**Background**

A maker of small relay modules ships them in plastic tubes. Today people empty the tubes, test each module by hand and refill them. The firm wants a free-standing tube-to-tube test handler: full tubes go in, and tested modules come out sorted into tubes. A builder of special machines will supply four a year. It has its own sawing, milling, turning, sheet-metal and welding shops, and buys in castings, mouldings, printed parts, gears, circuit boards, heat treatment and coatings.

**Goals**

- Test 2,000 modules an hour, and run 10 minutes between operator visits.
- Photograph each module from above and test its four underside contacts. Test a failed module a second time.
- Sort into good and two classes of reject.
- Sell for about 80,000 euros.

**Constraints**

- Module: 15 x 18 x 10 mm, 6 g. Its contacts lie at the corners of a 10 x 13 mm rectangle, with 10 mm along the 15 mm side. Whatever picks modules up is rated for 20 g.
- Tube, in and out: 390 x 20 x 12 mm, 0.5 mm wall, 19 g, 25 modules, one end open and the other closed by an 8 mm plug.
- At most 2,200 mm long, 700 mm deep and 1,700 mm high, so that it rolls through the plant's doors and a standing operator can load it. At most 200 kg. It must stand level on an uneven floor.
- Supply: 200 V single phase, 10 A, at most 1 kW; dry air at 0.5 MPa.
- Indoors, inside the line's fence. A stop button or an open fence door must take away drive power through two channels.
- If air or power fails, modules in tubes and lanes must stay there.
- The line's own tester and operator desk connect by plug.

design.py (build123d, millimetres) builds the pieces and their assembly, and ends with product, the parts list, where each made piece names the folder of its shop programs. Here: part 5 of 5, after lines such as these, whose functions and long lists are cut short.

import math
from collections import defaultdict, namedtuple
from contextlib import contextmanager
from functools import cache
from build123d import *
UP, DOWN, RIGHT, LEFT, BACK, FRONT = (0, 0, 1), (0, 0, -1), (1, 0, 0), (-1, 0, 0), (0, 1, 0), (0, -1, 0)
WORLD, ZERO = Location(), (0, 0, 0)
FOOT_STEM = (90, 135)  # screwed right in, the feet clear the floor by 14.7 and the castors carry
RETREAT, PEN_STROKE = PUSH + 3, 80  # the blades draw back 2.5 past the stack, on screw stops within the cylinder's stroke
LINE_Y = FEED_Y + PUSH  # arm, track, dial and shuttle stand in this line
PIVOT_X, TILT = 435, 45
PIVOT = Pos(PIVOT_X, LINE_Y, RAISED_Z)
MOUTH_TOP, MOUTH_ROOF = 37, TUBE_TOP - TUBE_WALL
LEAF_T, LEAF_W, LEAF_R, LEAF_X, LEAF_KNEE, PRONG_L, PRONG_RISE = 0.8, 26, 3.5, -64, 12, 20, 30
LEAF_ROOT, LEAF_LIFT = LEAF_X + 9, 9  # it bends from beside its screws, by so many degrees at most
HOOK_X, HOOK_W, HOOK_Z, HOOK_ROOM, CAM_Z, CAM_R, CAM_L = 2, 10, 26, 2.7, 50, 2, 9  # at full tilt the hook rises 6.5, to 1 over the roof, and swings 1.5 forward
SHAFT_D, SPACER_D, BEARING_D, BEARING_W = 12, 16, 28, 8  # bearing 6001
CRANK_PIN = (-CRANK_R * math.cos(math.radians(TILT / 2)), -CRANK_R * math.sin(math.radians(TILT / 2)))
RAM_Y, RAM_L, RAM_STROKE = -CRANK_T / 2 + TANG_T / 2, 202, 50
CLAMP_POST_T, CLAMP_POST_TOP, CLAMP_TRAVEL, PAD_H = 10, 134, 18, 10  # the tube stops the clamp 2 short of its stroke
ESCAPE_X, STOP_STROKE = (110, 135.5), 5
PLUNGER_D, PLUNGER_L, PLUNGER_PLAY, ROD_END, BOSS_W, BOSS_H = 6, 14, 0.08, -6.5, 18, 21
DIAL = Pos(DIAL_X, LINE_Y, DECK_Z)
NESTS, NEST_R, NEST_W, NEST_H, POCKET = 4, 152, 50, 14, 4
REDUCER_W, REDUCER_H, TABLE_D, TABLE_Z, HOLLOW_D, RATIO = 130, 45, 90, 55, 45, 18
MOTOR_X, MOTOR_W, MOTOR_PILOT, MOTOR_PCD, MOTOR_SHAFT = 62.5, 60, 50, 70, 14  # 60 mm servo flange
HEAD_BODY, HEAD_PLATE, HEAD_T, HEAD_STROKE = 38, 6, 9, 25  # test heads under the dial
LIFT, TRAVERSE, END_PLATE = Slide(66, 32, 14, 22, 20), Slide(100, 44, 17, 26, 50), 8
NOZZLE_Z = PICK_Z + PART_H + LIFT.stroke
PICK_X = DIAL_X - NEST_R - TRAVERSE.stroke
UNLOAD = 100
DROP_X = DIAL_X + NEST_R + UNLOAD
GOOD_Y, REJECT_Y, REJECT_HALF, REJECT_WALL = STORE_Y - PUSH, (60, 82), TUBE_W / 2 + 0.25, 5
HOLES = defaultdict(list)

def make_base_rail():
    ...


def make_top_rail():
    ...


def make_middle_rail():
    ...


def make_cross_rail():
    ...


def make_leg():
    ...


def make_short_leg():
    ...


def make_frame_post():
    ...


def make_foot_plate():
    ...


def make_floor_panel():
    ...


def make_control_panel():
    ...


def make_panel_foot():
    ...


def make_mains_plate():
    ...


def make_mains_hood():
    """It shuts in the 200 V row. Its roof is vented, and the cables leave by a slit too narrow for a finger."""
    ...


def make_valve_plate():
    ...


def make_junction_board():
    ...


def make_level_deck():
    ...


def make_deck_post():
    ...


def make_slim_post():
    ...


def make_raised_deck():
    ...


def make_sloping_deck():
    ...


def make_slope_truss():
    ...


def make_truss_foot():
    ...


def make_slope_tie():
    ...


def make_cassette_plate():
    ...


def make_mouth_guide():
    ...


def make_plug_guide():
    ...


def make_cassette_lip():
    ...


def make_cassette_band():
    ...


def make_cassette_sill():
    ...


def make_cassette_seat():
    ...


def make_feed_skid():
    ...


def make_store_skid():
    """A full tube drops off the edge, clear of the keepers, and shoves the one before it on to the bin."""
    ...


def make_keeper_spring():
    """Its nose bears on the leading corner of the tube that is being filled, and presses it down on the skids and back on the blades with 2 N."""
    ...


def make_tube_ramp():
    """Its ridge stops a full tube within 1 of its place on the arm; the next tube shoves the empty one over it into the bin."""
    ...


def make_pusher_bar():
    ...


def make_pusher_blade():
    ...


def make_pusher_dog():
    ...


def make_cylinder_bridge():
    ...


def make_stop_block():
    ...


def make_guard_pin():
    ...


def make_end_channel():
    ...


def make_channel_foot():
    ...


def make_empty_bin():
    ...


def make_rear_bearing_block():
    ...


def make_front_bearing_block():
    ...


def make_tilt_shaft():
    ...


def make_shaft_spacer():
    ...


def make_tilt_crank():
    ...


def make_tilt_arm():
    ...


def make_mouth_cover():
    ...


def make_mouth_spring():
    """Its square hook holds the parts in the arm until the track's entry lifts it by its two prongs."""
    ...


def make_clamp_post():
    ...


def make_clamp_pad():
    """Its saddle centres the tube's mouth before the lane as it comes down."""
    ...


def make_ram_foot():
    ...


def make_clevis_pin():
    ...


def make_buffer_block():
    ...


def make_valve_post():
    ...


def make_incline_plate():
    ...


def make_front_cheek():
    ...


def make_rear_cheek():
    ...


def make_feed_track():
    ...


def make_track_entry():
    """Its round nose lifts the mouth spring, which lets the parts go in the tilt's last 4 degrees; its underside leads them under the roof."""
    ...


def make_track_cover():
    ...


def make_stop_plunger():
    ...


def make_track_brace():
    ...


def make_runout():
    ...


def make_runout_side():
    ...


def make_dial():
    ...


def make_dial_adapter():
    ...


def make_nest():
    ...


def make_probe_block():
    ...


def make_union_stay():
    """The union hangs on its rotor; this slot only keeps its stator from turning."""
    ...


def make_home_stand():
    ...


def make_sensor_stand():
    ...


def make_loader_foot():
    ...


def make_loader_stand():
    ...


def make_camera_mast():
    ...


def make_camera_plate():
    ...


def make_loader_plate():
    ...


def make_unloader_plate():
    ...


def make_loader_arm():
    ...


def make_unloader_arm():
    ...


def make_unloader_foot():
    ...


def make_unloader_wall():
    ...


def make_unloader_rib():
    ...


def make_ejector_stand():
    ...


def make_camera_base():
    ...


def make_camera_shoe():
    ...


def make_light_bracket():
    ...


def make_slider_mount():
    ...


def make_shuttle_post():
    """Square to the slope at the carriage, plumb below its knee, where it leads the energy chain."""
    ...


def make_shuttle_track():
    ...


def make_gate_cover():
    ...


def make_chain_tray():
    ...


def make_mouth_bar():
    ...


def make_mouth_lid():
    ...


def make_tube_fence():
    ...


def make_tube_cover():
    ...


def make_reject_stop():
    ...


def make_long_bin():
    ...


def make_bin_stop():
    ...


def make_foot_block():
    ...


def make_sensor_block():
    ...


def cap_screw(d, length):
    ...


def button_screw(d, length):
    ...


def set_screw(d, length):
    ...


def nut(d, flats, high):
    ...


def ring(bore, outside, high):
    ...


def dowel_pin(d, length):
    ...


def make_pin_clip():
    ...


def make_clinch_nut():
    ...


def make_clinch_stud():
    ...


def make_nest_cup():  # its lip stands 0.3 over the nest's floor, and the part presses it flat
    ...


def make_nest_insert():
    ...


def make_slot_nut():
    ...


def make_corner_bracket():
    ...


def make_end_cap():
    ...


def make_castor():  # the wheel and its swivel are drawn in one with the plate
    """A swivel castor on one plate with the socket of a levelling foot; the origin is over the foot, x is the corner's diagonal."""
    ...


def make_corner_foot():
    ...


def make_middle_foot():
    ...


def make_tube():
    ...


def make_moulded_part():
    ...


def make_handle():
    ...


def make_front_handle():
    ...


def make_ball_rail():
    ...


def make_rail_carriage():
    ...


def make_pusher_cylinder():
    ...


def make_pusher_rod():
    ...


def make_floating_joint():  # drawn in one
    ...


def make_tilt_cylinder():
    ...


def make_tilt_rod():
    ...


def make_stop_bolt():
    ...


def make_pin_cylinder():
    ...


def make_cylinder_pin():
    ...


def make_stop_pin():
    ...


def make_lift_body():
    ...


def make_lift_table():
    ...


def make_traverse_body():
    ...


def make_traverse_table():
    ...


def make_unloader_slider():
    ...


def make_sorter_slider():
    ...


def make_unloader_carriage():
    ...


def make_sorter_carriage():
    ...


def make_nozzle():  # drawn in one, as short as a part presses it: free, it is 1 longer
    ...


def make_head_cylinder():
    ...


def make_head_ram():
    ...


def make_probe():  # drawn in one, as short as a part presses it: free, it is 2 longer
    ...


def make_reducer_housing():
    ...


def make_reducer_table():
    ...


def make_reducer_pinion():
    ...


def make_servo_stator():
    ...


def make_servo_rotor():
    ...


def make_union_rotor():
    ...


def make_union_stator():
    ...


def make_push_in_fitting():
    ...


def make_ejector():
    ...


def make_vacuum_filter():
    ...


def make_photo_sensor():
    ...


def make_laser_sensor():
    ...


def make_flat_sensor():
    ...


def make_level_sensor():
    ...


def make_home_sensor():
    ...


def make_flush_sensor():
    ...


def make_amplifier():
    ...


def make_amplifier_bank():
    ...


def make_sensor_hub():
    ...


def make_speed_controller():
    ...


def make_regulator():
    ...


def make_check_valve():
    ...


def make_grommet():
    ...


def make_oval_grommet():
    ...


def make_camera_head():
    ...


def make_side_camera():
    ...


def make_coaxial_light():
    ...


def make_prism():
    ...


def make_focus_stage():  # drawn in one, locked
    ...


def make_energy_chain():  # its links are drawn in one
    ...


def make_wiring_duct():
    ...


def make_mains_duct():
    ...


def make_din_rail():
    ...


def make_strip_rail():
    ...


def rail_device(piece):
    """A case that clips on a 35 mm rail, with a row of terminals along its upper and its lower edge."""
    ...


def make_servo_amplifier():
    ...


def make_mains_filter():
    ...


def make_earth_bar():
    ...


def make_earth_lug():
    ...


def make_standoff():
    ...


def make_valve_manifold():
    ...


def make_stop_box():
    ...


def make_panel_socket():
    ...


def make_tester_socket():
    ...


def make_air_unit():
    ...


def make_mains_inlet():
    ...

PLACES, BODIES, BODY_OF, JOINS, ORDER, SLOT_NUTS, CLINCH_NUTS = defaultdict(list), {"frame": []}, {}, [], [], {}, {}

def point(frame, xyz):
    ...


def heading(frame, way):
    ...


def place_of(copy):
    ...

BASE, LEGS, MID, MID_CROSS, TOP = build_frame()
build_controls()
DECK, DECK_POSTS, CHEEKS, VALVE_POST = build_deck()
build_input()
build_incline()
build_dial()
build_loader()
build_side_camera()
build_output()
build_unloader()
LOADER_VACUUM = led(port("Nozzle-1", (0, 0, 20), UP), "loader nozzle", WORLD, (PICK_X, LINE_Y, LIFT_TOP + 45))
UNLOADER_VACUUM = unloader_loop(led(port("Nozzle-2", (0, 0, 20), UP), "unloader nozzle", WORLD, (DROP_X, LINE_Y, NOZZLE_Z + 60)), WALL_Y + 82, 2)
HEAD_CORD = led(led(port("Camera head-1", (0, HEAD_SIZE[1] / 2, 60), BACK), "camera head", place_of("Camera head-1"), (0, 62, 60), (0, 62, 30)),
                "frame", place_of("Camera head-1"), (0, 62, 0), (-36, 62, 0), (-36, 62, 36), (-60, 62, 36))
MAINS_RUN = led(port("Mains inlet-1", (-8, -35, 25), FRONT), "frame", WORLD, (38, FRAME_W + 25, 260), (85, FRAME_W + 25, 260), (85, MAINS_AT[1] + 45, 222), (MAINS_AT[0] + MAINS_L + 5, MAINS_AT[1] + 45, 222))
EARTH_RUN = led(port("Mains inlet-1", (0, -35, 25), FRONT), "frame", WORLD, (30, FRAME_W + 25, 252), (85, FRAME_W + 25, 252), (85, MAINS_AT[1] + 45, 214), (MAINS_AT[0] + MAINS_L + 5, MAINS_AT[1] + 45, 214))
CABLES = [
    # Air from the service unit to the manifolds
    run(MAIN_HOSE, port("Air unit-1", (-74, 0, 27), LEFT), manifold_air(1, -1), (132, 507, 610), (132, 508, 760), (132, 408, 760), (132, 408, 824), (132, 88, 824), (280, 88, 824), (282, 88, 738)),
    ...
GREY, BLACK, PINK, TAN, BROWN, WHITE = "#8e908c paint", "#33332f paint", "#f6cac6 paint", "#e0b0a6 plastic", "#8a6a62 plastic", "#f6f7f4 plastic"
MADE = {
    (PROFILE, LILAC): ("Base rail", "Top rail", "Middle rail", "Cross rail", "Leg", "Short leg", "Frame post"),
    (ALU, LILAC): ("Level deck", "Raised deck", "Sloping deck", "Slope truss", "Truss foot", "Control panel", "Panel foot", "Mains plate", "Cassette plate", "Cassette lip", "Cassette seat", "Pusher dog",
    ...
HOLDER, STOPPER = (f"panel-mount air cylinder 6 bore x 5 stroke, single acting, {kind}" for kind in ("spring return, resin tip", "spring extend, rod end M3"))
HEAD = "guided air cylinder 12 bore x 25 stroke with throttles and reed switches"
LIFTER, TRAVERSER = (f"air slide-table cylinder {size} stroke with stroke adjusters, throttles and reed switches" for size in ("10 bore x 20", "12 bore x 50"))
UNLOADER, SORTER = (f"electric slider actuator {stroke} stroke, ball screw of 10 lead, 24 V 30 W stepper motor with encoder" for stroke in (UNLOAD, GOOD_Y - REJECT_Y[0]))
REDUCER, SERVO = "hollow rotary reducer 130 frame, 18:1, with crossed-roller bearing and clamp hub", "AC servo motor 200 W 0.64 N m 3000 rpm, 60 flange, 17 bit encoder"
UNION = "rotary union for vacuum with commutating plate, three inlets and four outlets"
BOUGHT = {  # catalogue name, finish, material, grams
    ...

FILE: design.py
    "Stop bolt": ("stop bolt M8 x 1 x 45 with dog point and hexagon socket", "nickel", "steel", 15),
    "Shaft washer": ("ISO 7093 washer M5, 15 across", "zinc steel", "steel", 1.5),
    "Hold cylinder": (HOLDER, TAN, "brass", 12), "Hold pin": (HOLDER, "white plastic", "stainless steel", 2),
    "Stop cylinder": (STOPPER, TAN, "brass", 12), "Stop pin": (STOPPER, "white plastic", "stainless steel", 2),
    "Lift body": (LIFTER, TAN, "aluminium", 95), "Lift table": (LIFTER, GREY, "aluminium", 70),
    "Traverse body": (TRAVERSER, BLACK, "aluminium", 240), "Traverse table": (TRAVERSER, GREY, "aluminium", 150),
    "Unloader slider": (UNLOADER, PINK, "aluminium", 1400), "Unloader carriage": (UNLOADER, GREY, "aluminium", 90),
    "Sorter slider": (SORTER, PINK, "aluminium", 1700), "Sorter carriage": (SORTER, GREY, "aluminium", 90),
    "Nozzle": ("sprung vacuum nozzle M8 x 1 with 8 mm suction cup", TAN, "brass", 10),
    "Head cylinder": (HEAD, GREY, "aluminium", 95), "Head ram": (HEAD, GREY, "aluminium", 35),
    "Probe": ("spring test probe 2 x 30 with collar and solder tail, 0.4 N at 2 of travel", "gold", "brass", 0.6),
    "Reducer housing": (REDUCER, GREY, "aluminium", 1400), "Reducer table": (REDUCER, "steel", "steel", 1300), "Reducer pinion": (REDUCER, "steel", "steel", 70),
    "Servo stator": (SERVO, BLACK, "steel", 680), "Servo rotor": (SERVO, "steel", "steel", 250),
    "Union rotor": (UNION, TAN, "aluminium", 110), "Union stator": (UNION, GREY, "aluminium", 150),
    "Push-in fitting": ("push-in fitting M5 for 6 mm hose", TAN, "brass", 5),
    "Nest cup": ("flat suction cup 10 mm with push-in stem", "black rubber", "rubber NBR", 0.1),
    "Ejector": ("vacuum ejector with 24 V 1 W valves and pressure switch", GREY, "PBT", 95),
    "Vacuum filter": ("in-line vacuum filter 16 x 78, M5", TAN, "PC", 14),
    "Photo sensor": ("photoelectric sensor head on foot bracket, 24 V", TAN, "PBT", 14),
    "Laser sensor": ("laser distance sensor on foot bracket, 1 mm spot, range set to 300, 24 V", TAN, "PBT", 16),
    "Flat sensor": ("photoelectric sensor head, flat, side view, 24 V", TAN, "PBT", 8),
    "Level sensor": ("photoelectric sensor, flat, 24 V", "#b4e000 plastic", "PBT", 8),
    "Home sensor": ("fork photo sensor, 24 V", "black plastic", "PBT", 5),
    "Flush sensor": ("capacitive proximity sensor M12 x 1, flanged, 24 V", TAN, "PBT", 20),
    "Tube sensor": ("photoelectric sensor M12 x 1, flanged, 24 V", "#30e0f0 plastic", "PBT", 20),
    "Amplifier": ("sensor amplifier, 24 V", BROWN, "PC", 25), "Amplifier bank": ("sensor amplifier, four channels, 24 V", BROWN, "PC", 95),
    "Sensor hub": ("sensor distribution box, six M8 sockets, 24 V", PINK, "PBT", 110),
    "Speed controller": ("in-line speed controller for 4 mm hose", TAN, "PBT", 22),
    "Regulator": ("miniature air regulator 0.05 to 0.7 MPa", TAN, "PBT", 70),
    "Check valve": ("double pilot check valve with throttles and residual-pressure release buttons", BROWN, "aluminium", 280),
    "Grommet": ("grommet for a 20 mm hole in 10 mm plate", "black rubber", "rubber", 4),
    "Oval grommet": ("oval grommet for a 36 x 106 slot in 6 mm plate", "black rubber", "rubber", 6),
    "Camera head": ("vision camera with lens and light, 24 V 10 W", PINK, "aluminium", 620),
    "Side camera": ("smart camera 29 x 29 with pass and fail outputs and a macro lens for 180 working distance, 24 V 3 W", "#cdbbdc paint", "aluminium", 210),
    "Coaxial light": ("LED coaxial light, 24 V 3 W", BROWN, "aluminium", 110),
    "Prism": ("right-angle glass prism 25 x 25", "clear", "glass", 20),
    "Focus stage": ("dovetail stage 40 x 60 with rack, knob and lock", TAN, "aluminium", 160),
    "Energy chain": ("energy chain 18 x 28, bend radius 37", TAN, "PA6", 80),
    "Wiring duct": ("slotted wiring duct 30 x 55 with lid and end cap", WHITE, "PVC", 110), "Mains duct": ("slotted wiring duct 44 x 60 with lid", WHITE, "PVC", 160),
    "DIN rail": ("DIN rail 35 x 7.5, 300 long", "zinc steel", "steel", 105), "Strip rail": ("DIN rail 35 x 7.5, 200 long", "zinc steel", "steel", 70),
    "Breaker": ("earth-leakage breaker, two poles, 200 V 10 A, rail clip", TAN, "PA6", 220),
    "Contactor": ("contactor 12 A with mirror contact, 24 V coil, rail clip", TAN, "PA6", 350),
    "Safety relay": ("two-channel safety relay 24 V with monitored reset and four safety contacts, rail clip", TAN, "PA6", 190),
    "Power supply": ("power supply 200 V to 24 V 240 W with four electronically fused outputs, rail clip", TAN, "aluminium", 950),
    "PLC": ("PLC with 64 inputs and 48 outputs, 24 V, rail clip", TAN, "PC", 800),
    "Slider driver": ("stepper driver 24 V 3 A with encoder input, rail clip", TAN, "PC", 230),
    "Terminal strip": ("terminal strip, 33 ways, push-in from the front, rail clip", TAN, "PA6", 220),
    "Servo amplifier": ("servo amplifier 200 V 200 W with safe torque off", TAN, "PC", 800),
    "Mains filter": ("mains filter 250 V 10 A with shrouded terminals and earth stud", TAN, "steel", 450),
    "Earth bar": ("earth terminal bar, five ways", BROWN, "brass", 55),
    "Earth lug": ("crimp ring terminal M6 for the earth wire", "nickel", "copper", 2),
    "Toothed washer M3": ("DIN 6798 toothed lock washer M3", "zinc steel", "steel", 0.05), "Toothed washer M6": ("DIN 6798 toothed lock washer M6", "zinc steel", "steel", 0.3),
    "Standoff": ("hexagon standoff M3 x 8, male and female", "nickel", "brass", 2),
    "Valve manifold": ("solenoid valve manifold, 12 valves, 24 V 0.4 W each", BROWN, "aluminium", 1300),
    "Stop box": ("emergency stop button, two channels, in a box", "#e8c020 plastic", "PC", 220),
    "Panel socket": ("16-pole connector in a surface housing with cable glands, 24 V", GREY, "aluminium", 190),
    "Tester socket": ("16-pole connector in a surface housing with cable glands, coded, 24 V", GREY, "aluminium", 190),
    "Air unit": ("air service unit 1/4 inch: lockable valve, filter-regulator, pressure switch, double 24 V dump valve with two 2 W coils and two position switches", GREY, "aluminium", 1200),
    "Mains inlet": ("IEC 60309 mains inlet 16 A 200 V with earth", "#2858b0 plastic", "PA6", 190),
}
STANDARD = {"Foot nut": "ISO4032 M12", "Fine nut": "ISO4035 M8x1", "Stop nut": "ISO4035 M4", "Stop screw": "ISO4026 M4x20", "Set screw": "ISO4026 M4x5", "Pin clip": "DIN6799 6",
            "Clinch nut": "CLINCH M3", "Clinch stud": "STUD M3x6", "Keeper nut, thread lock": "ISO4032 M3", "Nest insert": "INSERT M5x10",
            "Bearing outer": "BEARING 6001", "Bearing inner": "BEARING 6001"}
MALE_THREADS = {  # diameter, pitch, from and to along z
    "Corner foot": (12, 1.75, 25, FOOT_STEM[0]), "Middle foot": (12, 1.75, 25, FOOT_STEM[1]), "Pusher cylinder": (10, 1, 0, 8), "Pusher rod": (5, 0.8, 14, 28), "Floating joint": (5, 0.8, 40, 48),
    "Stop bolt": (8, 1, -45, -3), "Stop pin": (3, 0.5, ROD_END - 6, ROD_END), "Hold cylinder": (10, 1, -5.5, 0), "Stop cylinder": (10, 1, -5.5, 0), "Nozzle": (8, 1, -10, 14), "Push-in fitting": (5, 0.8, -4, 0), "Vacuum filter": (5, 0.8, -5, 0),
    "Flush sensor": (12, 1, -38, 0), "Tube sensor": (12, 1, -38, 0), "Standoff": (3, 0.5, -5, 0)}


def threads_of(piece):
    found = [{"male": False, "d": h.d, "pitch": h.pitch, "from": h.at, "to": tuple(Vector(h.at) + Vector(h.way) * h.depth)} for h in HOLES[piece] if h.kind == "tap"]
    if piece == "Slot nut":
        found.append({"male": False, "d": 6, "pitch": 1, "from": (0, 0, -0.5), "to": (0, 0, -6.6)})
    if piece in MALE_THREADS:
        d, pitch, z0, z1 = MALE_THREADS[piece]
        found.append({"male": True, "d": d, "pitch": pitch, "from": (0, 0, z0), "to": (0, 0, z1)})
    return {"threads": found} if found else {}


def piece_list():
    pieces = {name: {"folder": name.lower().replace(" ", "_"), "material": material, "finish": finish, **threads_of(name)} for (material, finish), names in MADE.items() for name in names}
    pieces |= {name: {"bought": sold_as, "finish": finish, "material": material, "grams": grams, **threads_of(name)} for name, (sold_as, finish, material, grams) in BOUGHT.items()}
    pieces |= {name: {"bought": sold_as} for name, sold_as in STANDARD.items()}
    for name in PLACES:
        kind, _, size = name.partition(",")[0].rpartition(" ")
        if kind in ("Screw", "Button screw", "Dowel") and size[-1].isdigit():
            pieces[name] = {"bought": {"Screw": "ISO4762", "Button screw": "ISO7380", "Dowel": "ISO2338"}[kind] + " " + size}
    pieces["Tube"]["prop"] = pieces["Moulded part"]["prop"] = pieces["Mouth spring"]["flexible"] = pieces["Keeper spring"]["flexible"] = True
    return pieces


def dowel_seats(piece):
    """Pairs of dowels go in only if their seats stand true."""
    return {"features": [{"at": tuple(Vector(h.at) + Vector(h.way) * 3), "d": h.d, "size": "H7", "position": 0.016} for h in HOLES[piece] if h.kind == "ream"]}


def slide(name, on, moves, copy, axis, low, high):
    """A slide along an axis of that copy."""
    return {"name": name, "type": "slide", "on": on, "moves": moves, "at": point(place_of(copy), ZERO), "axis": heading(place_of(copy), axis), "range": [low, high]}


def drive(joint, fixed, moving, rated, peak, speed):
    return {"joint": joint, "by": [fixed, moving], "rated": rated, "peak": peak, "speed": speed, "brake": False}

def lift_of(body):
    """The copies of the lift whose table belongs to that body."""
    table = next(copy for copy in BODIES[body] if copy.startswith("Lift table"))
    return table.replace("table", "body"), table


def copies(piece, shape):
    return [place * shape for place in PLACES[piece]]


if __name__ == "__main__":
    assembly = Compound(children=[
        *copies("Base rail", make_base_rail()),  # Base rail
        *copies("Cross rail", make_cross_rail()),  # Cross rail
        *copies("Leg", make_leg()),  # Leg
        *copies("Short leg", make_short_leg()),  # Short leg
        *copies("Corner bracket", make_corner_bracket()),  # Corner bracket
        *copies("Slot nut", make_slot_nut()),  # Slot nut
        *copies("Floor panel", make_floor_panel()),  # Floor panel
        *copies("Middle rail", make_middle_rail()),  # Middle rail
        *copies("Frame post", make_frame_post()),  # Frame post
        *copies("Top rail", make_top_rail()),  # Top rail
        *copies("End cap", make_end_cap()),  # End cap
        *copies("Castor", make_castor()),  # Castor
        *copies("Foot nut", nut(12, 18, 10.8)),  # Foot nut
        *copies("Corner foot", make_corner_foot()),  # Corner foot
        *copies("Foot plate", make_foot_plate()),  # Foot plate
        *copies("Middle foot", make_middle_foot()),  # Middle foot
        *copies("Mains plate", make_mains_plate()),  # Mains plate
        *copies("Mains duct", make_mains_duct()),  # Mains duct
        *copies("Clinch nut", make_clinch_nut()),  # Clinch nut
        *copies("Earth bar", make_earth_bar()),  # Earth bar
        *copies("Toothed washer M3", ring(3.2, 6, 0.4)),  # Toothed washer M3
        *copies("Control panel", make_control_panel()),  # Control panel
        *copies("Oval grommet", make_oval_grommet()),  # Oval grommet
        *copies("Panel foot", make_panel_foot()),  # Panel foot
        *copies("Wiring duct", make_wiring_duct()),  # Wiring duct
        *copies("Strip rail", make_strip_rail()),  # Strip rail
        *copies("Terminal strip", rail_device("Terminal strip")),  # Terminal strip
        *copies("DIN rail", make_din_rail()),  # DIN rail
        *copies("Breaker", rail_device("Breaker")),  # Breaker
        *copies("Contactor", rail_device("Contactor")),  # Contactor
        *copies("Safety relay", rail_device("Safety relay")),  # Safety relay
        *copies("Power supply", rail_device("Power supply")),  # Power supply
        *copies("Slider driver", rail_device("Slider driver")),  # Slider driver
        *copies("PLC", rail_device("PLC")),  # PLC
        *copies("Mains filter", make_mains_filter()),  # Mains filter
        *copies("Servo amplifier", make_servo_amplifier()),  # Servo amplifier
        *copies("Standoff", make_standoff()),  # Standoff
        *copies("Junction board", make_junction_board()),  # Junction board
        *copies("Valve plate", make_valve_plate()),  # Valve plate
        *copies("Valve manifold", make_valve_manifold()),  # Valve manifold
        *copies("Stop box", make_stop_box()),  # Stop box
        *copies("Panel socket", make_panel_socket()),  # Panel socket
        *copies("Tester socket", make_tester_socket()),  # Tester socket
        *copies("Mains hood", make_mains_hood()),  # Mains hood
        *copies("Air unit", make_air_unit()),  # Air unit
        *copies("Mains inlet", make_mains_inlet()),  # Mains inlet
        *copies("Toothed washer M6", ring(6.4, 11, 0.7)),  # Toothed washer M6
        *copies("Earth lug", make_earth_lug()),  # Earth lug
        *copies("Level deck", make_level_deck()),  # Level deck
        *copies("Deck post", make_deck_post()),  # Deck post
        *copies("Slim post", make_slim_post()),  # Slim post
        *copies("Front cheek", make_front_cheek()),  # Front cheek
        *copies("Rear cheek", make_rear_cheek()),  # Rear cheek
        *copies("Valve post", make_valve_post()),  # Valve post
        *copies("Check valve", make_check_valve()),  # Check valve
        *copies("Ram foot", make_ram_foot()),  # Ram foot
        *copies("Tilt cylinder", make_tilt_cylinder()),  # Tilt cylinder
        *copies("Tilt rod", make_tilt_rod()),  # Tilt rod
        *copies("Raised deck", make_raised_deck()),  # Raised deck
        *copies("Buffer block", make_buffer_block()),  # Buffer block
        *copies("Stop bolt", make_stop_bolt()),  # Stop bolt
        *copies("Fine nut", nut(8, 13, 4)),  # Fine nut
        *copies("Guard pin", make_guard_pin()),  # Guard pin
        *copies("Tube ramp", make_tube_ramp()),  # Tube ramp
        *copies("Empty bin", make_empty_bin()),  # Empty bin
        *copies("Cylinder bridge", make_cylinder_bridge()),  # Cylinder bridge
        *copies("Pusher cylinder", make_pusher_cylinder()),  # Pusher cylinder
        *copies("Pusher rod", make_pusher_rod()),  # Pusher rod
        *copies("Floating joint", make_floating_joint()),  # Floating joint
        *copies("Pusher dog", make_pusher_dog()),  # Pusher dog
        *copies("Stop block", make_stop_block()),  # Stop block
        *copies("Stop screw", set_screw(4, 20)),  # Stop screw
        *copies("Stop nut", nut(4, 7, 2.2)),  # Stop nut
        *copies("Keeper nut, thread lock", nut(3, 5.5, 2.4)),  # Keeper nut, thread lock
        *copies("Ball rail", make_ball_rail()),  # Ball rail
        *copies("Rail carriage", make_rail_carriage()),  # Rail carriage
        *copies("Feed skid", make_feed_skid()),  # Feed skid
        *copies("Pusher bar", make_pusher_bar()),  # Pusher bar
        *copies("Pusher blade", make_pusher_blade()),  # Pusher blade
        *copies("Tilt crank", make_tilt_crank()),  # Tilt crank
        *copies("Tilt shaft", make_tilt_shaft()),  # Tilt shaft
        *copies("Set screw", set_screw(4, 5)),  # Set screw
        *copies("Tilt arm", make_tilt_arm()),  # Tilt arm
        *copies("Mouth cover", make_mouth_cover()),  # Mouth cover
        *copies("Mouth spring", make_mouth_spring()),  # Mouth spring
        *copies("Clamp post", make_clamp_post()),  # Clamp post
        *copies("Lift body", make_lift_body()),  # Lift body
        *copies("Lift table", make_lift_table()),  # Lift table
        *copies("Clamp pad", make_clamp_pad()),  # Clamp pad
        *copies("Shaft spacer", make_shaft_spacer()),  # Shaft spacer
        *copies("Rear bearing block", make_rear_bearing_block()),  # Rear bearing block
        *copies("Bearing outer", ring(17.2, BEARING_D, BEARING_W)),  # Bearing outer
        *copies("Bearing inner", ring(SHAFT_D, 17.1, BEARING_W)),  # Bearing inner
        *copies("Shaft washer", ring(5.5, 15, 1.2)),  # Shaft washer
        *copies("Front bearing block", make_front_bearing_block()),  # Front bearing block
        *copies("Clevis pin", make_clevis_pin()),  # Clevis pin
        *copies("Pin clip", make_pin_clip()),  # Pin clip
        *copies("Tube", make_tube()),  # Tube
        *copies("Channel foot", make_channel_foot()),  # Channel foot
        *copies("End channel", make_end_channel()),  # End channel
        *copies("Sensor hub", make_sensor_hub()),  # Sensor hub
        *copies("Amplifier", make_amplifier()),  # Amplifier
        *copies("Cassette plate", make_cassette_plate()),  # Cassette plate
        *copies("Cassette band", make_cassette_band()),  # Cassette band
        *copies("Cassette sill", make_cassette_sill()),  # Cassette sill
        *copies("Mouth guide", make_mouth_guide()),  # Mouth guide
        *copies("Handle", make_handle()),  # Handle
        *copies("Front handle", make_front_handle()),  # Front handle
        *copies("Cassette lip", make_cassette_lip()),  # Cassette lip
        *copies("Cassette seat", make_cassette_seat()),  # Cassette seat
        *copies("Plug guide", make_plug_guide()),  # Plug guide
        *copies("Level sensor", make_level_sensor()),  # Level sensor
        *copies("Incline plate", make_incline_plate()),  # Incline plate
        *copies("Feed track", make_feed_track()),  # Feed track
        *copies("Runout", make_runout()),  # Runout
        *copies("Runout side", make_runout_side()),  # Runout side
        *copies("Track cover", make_track_cover()),  # Track cover
        *copies("Track entry", make_track_entry()),  # Track entry
        *copies("Track brace", make_track_brace()),  # Track brace
        *copies("Hold cylinder", make_pin_cylinder()),  # Hold cylinder
        *copies("Hold pin", make_cylinder_pin()),  # Hold pin
        *copies("Stop cylinder", make_pin_cylinder()),  # Stop cylinder
        *copies("Stop pin", make_stop_pin()),  # Stop pin
        *copies("Stop plunger", make_stop_plunger()),  # Stop plunger
        *copies("Photo sensor", make_photo_sensor()),  # Photo sensor
        *copies("Laser sensor", make_laser_sensor()),  # Laser sensor
        *copies("Flat sensor", make_flat_sensor()),  # Flat sensor
        *copies("Grommet", make_grommet()),  # Grommet
        *copies("Amplifier bank", make_amplifier_bank()),  # Amplifier bank
        *copies("Regulator", make_regulator()),  # Regulator
        *copies("Speed controller", make_speed_controller()),  # Speed controller
        *copies("Reducer housing", make_reducer_housing()),  # Reducer housing
        *copies("Reducer table", make_reducer_table()),  # Reducer table
        *copies("Reducer pinion", make_reducer_pinion()),  # Reducer pinion
        *copies("Servo stator", make_servo_stator()),  # Servo stator
        *copies("Servo rotor", make_servo_rotor()),  # Servo rotor
        *copies("Head cylinder", make_head_cylinder()),  # Head cylinder
        *copies("Head ram", make_head_ram()),  # Head ram
        *copies("Probe block", make_probe_block()),  # Probe block
        *copies("Probe", make_probe()),  # Probe
        *copies("Home stand", make_home_stand()),  # Home stand
        *copies("Home sensor", make_home_sensor()),  # Home sensor
        *copies("Sensor stand", make_sensor_stand()),  # Sensor stand
        *copies("Dial adapter", make_dial_adapter()),  # Dial adapter
        *copies("Dial", make_dial()),  # Dial
        *copies("Nest", make_nest()),  # Nest
        *copies("Nest cup", make_nest_cup()),  # Nest cup
        *copies("Nest insert", make_nest_insert()),  # Nest insert
        *copies("Push-in fitting", make_push_in_fitting()),  # Push-in fitting
        *copies("Moulded part", make_moulded_part()),  # Moulded part
        *copies("Union rotor", make_union_rotor()),  # Union rotor
        *copies("Union stator", make_union_stator()),  # Union stator
        *copies("Union stay", make_union_stay()),  # Union stay
        *copies("Loader stand", make_loader_stand()),  # Loader stand
        *copies("Traverse body", make_traverse_body()),  # Traverse body
        *copies("Traverse table", make_traverse_table()),  # Traverse table
        *copies("Camera mast", make_camera_mast()),  # Camera mast
        *copies("Loader foot", make_loader_foot()),  # Loader foot
        *copies("Loader plate", make_loader_plate()),  # Loader plate
        *copies("Loader arm", make_loader_arm()),  # Loader arm
        *copies("Nozzle", make_nozzle()),  # Nozzle
        *copies("Ejector", make_ejector()),  # Ejector
        *copies("Vacuum filter", make_vacuum_filter()),  # Vacuum filter
        *copies("Camera plate", make_camera_plate()),  # Camera plate
        *copies("Camera head", make_camera_head()),  # Camera head
        *copies("Ejector stand", make_ejector_stand()),  # Ejector stand
        *copies("Camera base", make_camera_base()),  # Camera base
        *copies("Focus stage", make_focus_stage()),  # Focus stage
        *copies("Camera shoe", make_camera_shoe()),  # Camera shoe
        *copies("Side camera", make_side_camera()),  # Side camera
        *copies("Light bracket", make_light_bracket()),  # Light bracket
        *copies("Coaxial light", make_coaxial_light()),  # Coaxial light
        *copies("Prism", make_prism()),  # Prism
        *copies("Chain tray", make_chain_tray()),  # Chain tray
        *copies("Energy chain", make_energy_chain()),  # Energy chain
        *copies("Slope truss", make_slope_truss()),  # Slope truss
        *copies("Truss foot", make_truss_foot()),  # Truss foot
        *copies("Slope tie", make_slope_tie()),  # Slope tie
        *copies("Sloping deck", make_sloping_deck()),  # Sloping deck
        *copies("Slider mount", make_slider_mount()),  # Slider mount
        *copies("Sorter slider", make_sorter_slider()),  # Sorter slider
        *copies("Sorter carriage", make_sorter_carriage()),  # Sorter carriage
        *copies("Shuttle post", make_shuttle_post()),  # Shuttle post
        *copies("Shuttle track", make_shuttle_track()),  # Shuttle track
        *copies("Gate cover", make_gate_cover()),  # Gate cover
        *copies("Store skid", make_store_skid()),  # Store skid
        *copies("Mouth bar", make_mouth_bar()),  # Mouth bar
        *copies("Tube fence", make_tube_fence()),  # Tube fence
        *copies("Reject stop", make_reject_stop()),  # Reject stop
        *copies("Mouth lid", make_mouth_lid()),  # Mouth lid
        *copies("Tube sensor", make_flush_sensor()),  # Tube sensor
        *copies("Flush sensor", make_flush_sensor()),  # Flush sensor
        *copies("Long bin", make_long_bin()),  # Long bin
        *copies("Bin stop", make_bin_stop()),  # Bin stop
        *copies("Foot block", make_foot_block()),  # Foot block
        *copies("Sensor block", make_sensor_block()),  # Sensor block
        *copies("Tube cover", make_tube_cover()),  # Tube cover
        *copies("Clinch stud", make_clinch_stud()),  # Clinch stud
        *copies("Keeper spring", make_keeper_spring()),  # Keeper spring
        *copies("Unloader wall", make_unloader_wall()),  # Unloader wall
        *copies("Unloader rib", make_unloader_rib()),  # Unloader rib
        *copies("Unloader foot", make_unloader_foot()),  # Unloader foot
        *copies("Unloader slider", make_unloader_slider()),  # Unloader slider
        *copies("Unloader carriage", make_unloader_carriage()),  # Unloader carriage
        *copies("Unloader plate", make_unloader_plate()),  # Unloader plate
        *copies("Unloader arm", make_unloader_arm()),  # Unloader arm
        *copies("Button screw M3x6, thread lock", button_screw(3, 6)),  # Button screw M3x6, thread lock
        *copies("Button screw M3x8", button_screw(3, 8)),  # Button screw M3x8
        *copies("Button screw M3x10", button_screw(3, 10)),  # Button screw M3x10
        *copies("Button screw M3x12", button_screw(3, 12)),  # Button screw M3x12
        *copies("Button screw M4x6", button_screw(4, 6)),  # Button screw M4x6
        *copies("Button screw M4x10", button_screw(4, 10)),  # Button screw M4x10
        *copies("Button screw M4x16", button_screw(4, 16)),  # Button screw M4x16
        *copies("Button screw M6x10", button_screw(6, 10)),  # Button screw M6x10
        *copies("Dowel 3x12", dowel_pin(3, 12)),  # Dowel 3x12
        *copies("Dowel 3x14", dowel_pin(3, 14)),  # Dowel 3x14
        *copies("Dowel 3x20", dowel_pin(3, 20)),  # Dowel 3x20
        *copies("Dowel 4x20", dowel_pin(4, 20)),  # Dowel 4x20
        *copies("Dowel 4x30", dowel_pin(4, 30)),  # Dowel 4x30
        *copies("Dowel 6x20", dowel_pin(6, 20)),  # Dowel 6x20
        *copies("Dowel 6x55", dowel_pin(6, 55)),  # Dowel 6x55
        *copies("Dowel 8x16", dowel_pin(8, 16)),  # Dowel 8x16
        *copies("Screw M3x6", cap_screw(3, 6)),  # Screw M3x6
        *copies("Screw M3x8", cap_screw(3, 8)),  # Screw M3x8
        *copies("Screw M3x8, thread lock", cap_screw(3, 8)),  # Screw M3x8, thread lock
        *copies("Screw M3x10", cap_screw(3, 10)),  # Screw M3x10
        *copies("Screw M3x10, thread lock", cap_screw(3, 10)),  # Screw M3x10, thread lock
        *copies("Screw M3x12", cap_screw(3, 12)),  # Screw M3x12
        *copies("Screw M3x12, thread lock", cap_screw(3, 12)),  # Screw M3x12, thread lock
        *copies("Screw M3x16", cap_screw(3, 16)),  # Screw M3x16
        *copies("Screw M3x16, thread lock", cap_screw(3, 16)),  # Screw M3x16, thread lock
        *copies("Screw M3x20", cap_screw(3, 20)),  # Screw M3x20
        *copies("Screw M3x20, thread lock", cap_screw(3, 20)),  # Screw M3x20, thread lock
        *copies("Screw M3x25", cap_screw(3, 25)),  # Screw M3x25
        *copies("Screw M3x35, thread lock", cap_screw(3, 35)),  # Screw M3x35, thread lock
        *copies("Screw M4x8", cap_screw(4, 8)),  # Screw M4x8
        *copies("Screw M4x10", cap_screw(4, 10)),  # Screw M4x10
        *copies("Screw M4x10, thread lock", cap_screw(4, 10)),  # Screw M4x10, thread lock
        *copies("Screw M4x12", cap_screw(4, 12)),  # Screw M4x12
        *copies("Screw M4x12, thread lock", cap_screw(4, 12)),  # Screw M4x12, thread lock
        *copies("Screw M4x16", cap_screw(4, 16)),  # Screw M4x16
        *copies("Screw M4x16, thread lock", cap_screw(4, 16)),  # Screw M4x16, thread lock
        *copies("Screw M4x20", cap_screw(4, 20)),  # Screw M4x20
        *copies("Screw M4x20, thread lock", cap_screw(4, 20)),  # Screw M4x20, thread lock
        *copies("Screw M4x25", cap_screw(4, 25)),  # Screw M4x25
        *copies("Screw M4x25, thread lock", cap_screw(4, 25)),  # Screw M4x25, thread lock
        *copies("Screw M4x30", cap_screw(4, 30)),  # Screw M4x30
        *copies("Screw M4x30, thread lock", cap_screw(4, 30)),  # Screw M4x30, thread lock
        *copies("Screw M4x35", cap_screw(4, 35)),  # Screw M4x35
        *copies("Screw M4x40", cap_screw(4, 40)),  # Screw M4x40
        *copies("Screw M5x10, thread lock", cap_screw(5, 10)),  # Screw M5x10, thread lock
        *copies("Screw M5x12", cap_screw(5, 12)),  # Screw M5x12
        *copies("Screw M5x12, thread lock", cap_screw(5, 12)),  # Screw M5x12, thread lock
        *copies("Screw M5x16", cap_screw(5, 16)),  # Screw M5x16
        *copies("Screw M5x16, thread lock", cap_screw(5, 16)),  # Screw M5x16, thread lock
        *copies("Screw M5x20", cap_screw(5, 20)),  # Screw M5x20
        *copies("Screw M5x20, thread lock", cap_screw(5, 20)),  # Screw M5x20, thread lock
        *copies("Screw M5x25", cap_screw(5, 25)),  # Screw M5x25
        *copies("Screw M5x30", cap_screw(5, 30)),  # Screw M5x30
        *copies("Screw M5x35", cap_screw(5, 35)),  # Screw M5x35
        *copies("Screw M6x12", cap_screw(6, 12)),  # Screw M6x12
        *copies("Screw M6x16", cap_screw(6, 16)),  # Screw M6x16
        *copies("Screw M6x20", cap_screw(6, 20)),  # Screw M6x20
        *copies("Screw M6x25", cap_screw(6, 25)),  # Screw M6x25
        *copies("Screw M6x30", cap_screw(6, 30)),  # Screw M6x30
        *copies("Screw M6x35, thread lock", cap_screw(6, 35)),  # Screw M6x35, thread lock
        *copies("Screw M8x20", cap_screw(8, 20)),  # Screw M8x20
        *copies("Screw M8x25", cap_screw(8, 25)),  # Screw M8x25
    ])

    LIFTS = (("tube clamp", "tilt arm", "tube clamp", (-CLAMP_TRAVEL, 0)), ("loader lift", "loader", "loader nozzle", (0, LIFT.stroke)),
             ("unloader lift", "unloader", "unloader nozzle", (0, LIFT.stroke)), ("camera lift", "frame", "camera head", (0, LIFT.stroke)))
    # The hold pin presses with its air less its spring. Stop and gate shut by their springs, also when the air is dumped, and open with 7 N.
    PINS = (("hold pin", "frame", "Hold pin-1", 0, (10, 12)), ("stop pin", "frame", "Stop pin-1", -STOP_STROKE, (3, 7)), ("gate pin", "shuttle", "Stop pin-2", -STOP_STROKE, (3, 7)))
    product = {
        "name": "Tube-to-tube dial handler",
        "yearly": 4,
        "pieces": piece_list(),
        "bodies": BODIES,
        "joins": JOINS,
        "joints": [
            slide("input pusher", "frame", "input pusher", "Pusher bar-1", BACK, -RETREAT, 0),
            {"name": "tilt", "type": "hinge", "on": "frame", "moves": "tilt arm", "at": point(PIVOT, ZERO), "axis": BACK, "range": [0, TILT]},  # without air its check valve holds it
            {"name": "tilt cylinder", "type": "hinge", "on": "frame", "moves": "tilt cylinder", "at": point(place_of("Ram foot-1"), ZERO), "axis": BACK},
            slide("tilt rod", "tilt cylinder", "tilt rod", "Tilt rod-1", UP, -2, RAM_STROKE - 2),
            slide("loader traverse", "frame", "loader", "Traverse table-1", RIGHT, 0, TRAVERSE.stroke),
            {"name": "dial", "type": "hinge", "on": "frame", "moves": "dial", "at": point(DIAL, ZERO), "axis": UP},
            {"name": "dial rotor", "type": "hinge", "on": "frame", "moves": "dial rotor", "at": point(DIAL, (MOTOR_X, 0, 0)), "axis": UP},
            *[slide(name, "frame", name, f"Head ram-{k + 1}", UP, 0, HEAD_STROKE) for k, name in enumerate(("front head", "rear head"))],
            slide("unloader traverse", "frame", "unloader", "Unloader carriage-1", RIGHT, -UNLOAD, 0),
            slide("sorter", "frame", "shuttle", "Sorter carriage-1", RIGHT, REJECT_Y[0] - LINE_Y, GOOD_Y - LINE_Y),
            slide("output pusher", "frame", "output pusher", "Pusher bar-2", BACK, -RETREAT, 0),
            *[slide(name, on, moves, lift_of(moves)[1], RIGHT, *ends) for name, on, moves, ends in LIFTS],
            *[slide(name, on, name, pin, DOWN, low, low + STOP_STROKE) for name, on, pin, low, _ in PINS],
        ],
        "loops": [{"between": ["tilt rod", "tilt arm"], "at": point(PIVOT, (CRANK_PIN[0], RAM_Y, CRANK_PIN[1])), "axis": BACK}],
        "couples": [{"follows": "dial rotor", "drive": "dial", "ratio": -RATIO, "between": ["Reducer pinion-1", "Reducer table-1"], "unit": True}],
        "stops": [
            {"joint": "tilt", "at": 0, "between": ["Tilt arm-1", "Stop bolt-2"]}, {"joint": "tilt", "at": TILT, "between": ["Tilt crank-1", "Stop bolt-1"]},
            *[{"joint": name, "at": end, "between": [f"Pusher dog-{k + 1}", f"Stop screw-{2 * k + 1 + (end < 0)}"]} for k, name in enumerate(("input pusher", "output pusher")) for end in (0, -RETREAT)],
        ],
        "limbs": [{"name": "hook", "of": "Mouth spring-1", "box": [(LEAF_ROOT, -LEAF_W, HOOK_Z - 1), (LEAF_KNEE + PRONG_L, LEAF_W, CAM_Z)], "at": point(PIVOT, (LEAF_ROOT, 0, MOUTH_TOP)), "axis": FRONT, "range": [0, LEAF_LIFT]}],
        "followers": [{"joint": "hook", "between": ["hook", "Track entry-1"], "toward": -1}],
        "slings": [["Energy chain-1", "frame", "shuttle"]],  # a chain of rigid links that rolls with the shuttle and never pulls taut
        # Cylinder forces are at 0.5 MPa. The pushers feed on the return stroke; ramps and keeper springs stop the tubes, and air cushions end the strokes of pushers and tilt.
        "drives": [
            *[drive(name, f"Pusher cylinder-{k + 1}", f"Pusher rod-{k + 1}", 90, 100, 200) for k, name in enumerate(("input pusher", "output pusher"))],
            drive("tilt", "Tilt cylinder-1", "Tilt rod-1", 7.3, 8.7, 45),
            drive("loader traverse", "Traverse body-1", "Traverse table-1", 42, 56, 300),
            drive("dial", "Servo stator-1", "Servo rotor-1", 10, 30, 360),
            *[drive(name, f"Head cylinder-{k + 1}", f"Head ram-{k + 1}", 42, 56, 150) for k, name in enumerate(("front head", "rear head"))],
            drive("unloader traverse", "Unloader slider-1", "Unloader carriage-1", 55, 90, 300),
            drive("sorter", "Sorter slider-1", "Sorter carriage-1", 55, 90, 400),
            *[drive(name, *lift_of(moves), 33, 39, 200) for name, _, moves, _ in LIFTS],
            *[drive(name, pin.replace("pin", "cylinder"), pin, *forces, 50) for name, _, pin, _, forces in PINS],
        ],
        "tools": [{"on": f"Nozzle-{k + 1}", "at": (x, LINE_Y, NOZZLE_Z), "payload_kg": 0.02} for k, x in enumerate((PICK_X, DROP_X))],
        # Supply: 200 V single phase, 10 A, from the inlet through the earth-leakage breaker and the filter. Breaker, contactor and power supply stand under the mains hood.
        #   The earth runs through the mains duct to both bars, and on to both rear legs, the level deck, the filter, the servo amplifier and the power supply.
        #   200 V, 2.4 A: contactor, servo amplifier, power and encoder cables to the dial's servo (1.6 A, 5.6 A peak). The dial lies level and has no brake.
        #   24 V, 10 A from the power supply, of which 6.5 A are used at most: PLC, safety relay, terminal strips, and the junction board (1 A fuse) with its three sensor boxes.
        #   24 V through the safety relay: two slider drivers (1.7 A each, 3 A a phase, one motor and encoder cable each), the contactor's coil, both coils of the air unit's dump valve,
        #   and both channels of the amplifier's safe torque off. The valve's coils hang on two contacts, one with the contactor's coil and one with a torque-off channel.
        #   The contactor's mirror contact and the valve's position switches lie in the relay's reset loop, and the relay reports to the PLC.
        #   A stop button or a door drops the safety relay: the dial loses its torque, the contactor opens, the sliders lose their supply, and the air is dumped.
        #   PLC outputs: both valve manifolds and, by the terminal strips, the valves of five ejectors, the light and the camera triggers.
        #   PLC inputs: one signal from each socket of the sensor boxes; by the terminal strips the slides' pairs of reed switches, amplifier banks, vacuum switches and cameras.
        #   The eight probes go core by core to the tester socket. The line's relay tester plugs in there, and trades start, end and verdict with the PLC
        #   The machine is open, and runs only inside the line's fence. The panel socket takes its door switches and the desk outside it, with stop, reset and start
        #   Hoses and cables are tied to the profiles and stands every 150; the ties are not drawn
        # Air: 0.5 MPa from the air unit to both manifolds; one valve for each cylinder and ejector; each ejector draws through its filter, and vacuum reaches the nests through the rotary union.
        "cables": CABLES,
        "order": ORDER,
        "tolerances": {piece: dowel_seats(piece) for piece in ("Incline plate", "Feed track", "Front cheek", "Rear cheek", "Front bearing block", "Rear bearing block")},
        # The runout is kept full: each part that the escapement lets go falls one pitch, and the short queue presses the first against its stop.
        # From the loader a nest passes the camera head and the rear head to the unloader. A part that fails stays in, is tried again by the front head, and leaves on its next round.
        # The side camera tells the loader whether the coming nest is empty. The sorter moves only while the beam between shuttle and mouth bar is free.
        "show": [
            {"move": {"tilt": TILT, "input pusher": -RETREAT, "unloader traverse": -UNLOAD, "camera lift": LIFT.stroke}, "seconds": 1},
            {"move": {"hold pin": 1.2, "loader lift": LIFT.stroke, "unloader lift": LIFT.stroke, "front head": HEAD_STROKE, "rear head": HEAD_STROKE}, "seconds": 0.3},
            {"move": {"stop pin": -STOP_STROKE, "loader lift": 0, "unloader lift": 0}, "seconds": 0.3},
            {"move": {"stop pin": 0, "loader traverse": TRAVERSE.stroke, "unloader traverse": 0}, "seconds": 0.5},
            {"move": {"hold pin": 0, "loader lift": LIFT.stroke, "unloader lift": LIFT.stroke}, "seconds": 0.3},
            {"move": {"loader lift": 0, "unloader lift": 0, "front head": 0, "rear head": 0}, "seconds": 0.3},
            {"move": {"dial": -45, "loader traverse": 0, "sorter": GOOD_Y - LINE_Y, "camera lift": 0}, "seconds": 0.5},
            {"move": {"gate pin": -STOP_STROKE}, "seconds": 0.2},
            {"move": {"dial": -90, "gate pin": 0, "sorter": REJECT_Y[0] - LINE_Y, "output pusher": -RETREAT}, "seconds": 0.9},
            {"move": {"tilt": 0, "sorter": 0}, "seconds": 1},
            {"move": {"tube clamp": -CLAMP_TRAVEL}, "seconds": 0.2},
            {"move": {"input pusher": 0, "output pusher": 0}, "seconds": 0.8},
            {"move": {"tube clamp": 0}, "seconds": 0.2},
        ],
        "spec": {
            "grams": 170000, "volts": 200, "watts": 1000,
            "flows": [{"of": "air", "bar": 0.6, "in": point(place_of("Nest-1"), (0, 0, NEST_H - POCKET - 1)), "out": point(place_of("Push-in fitting-1"), (0, 0, 17)), "bore": 2}],  # a nest's vacuum
        },
    }
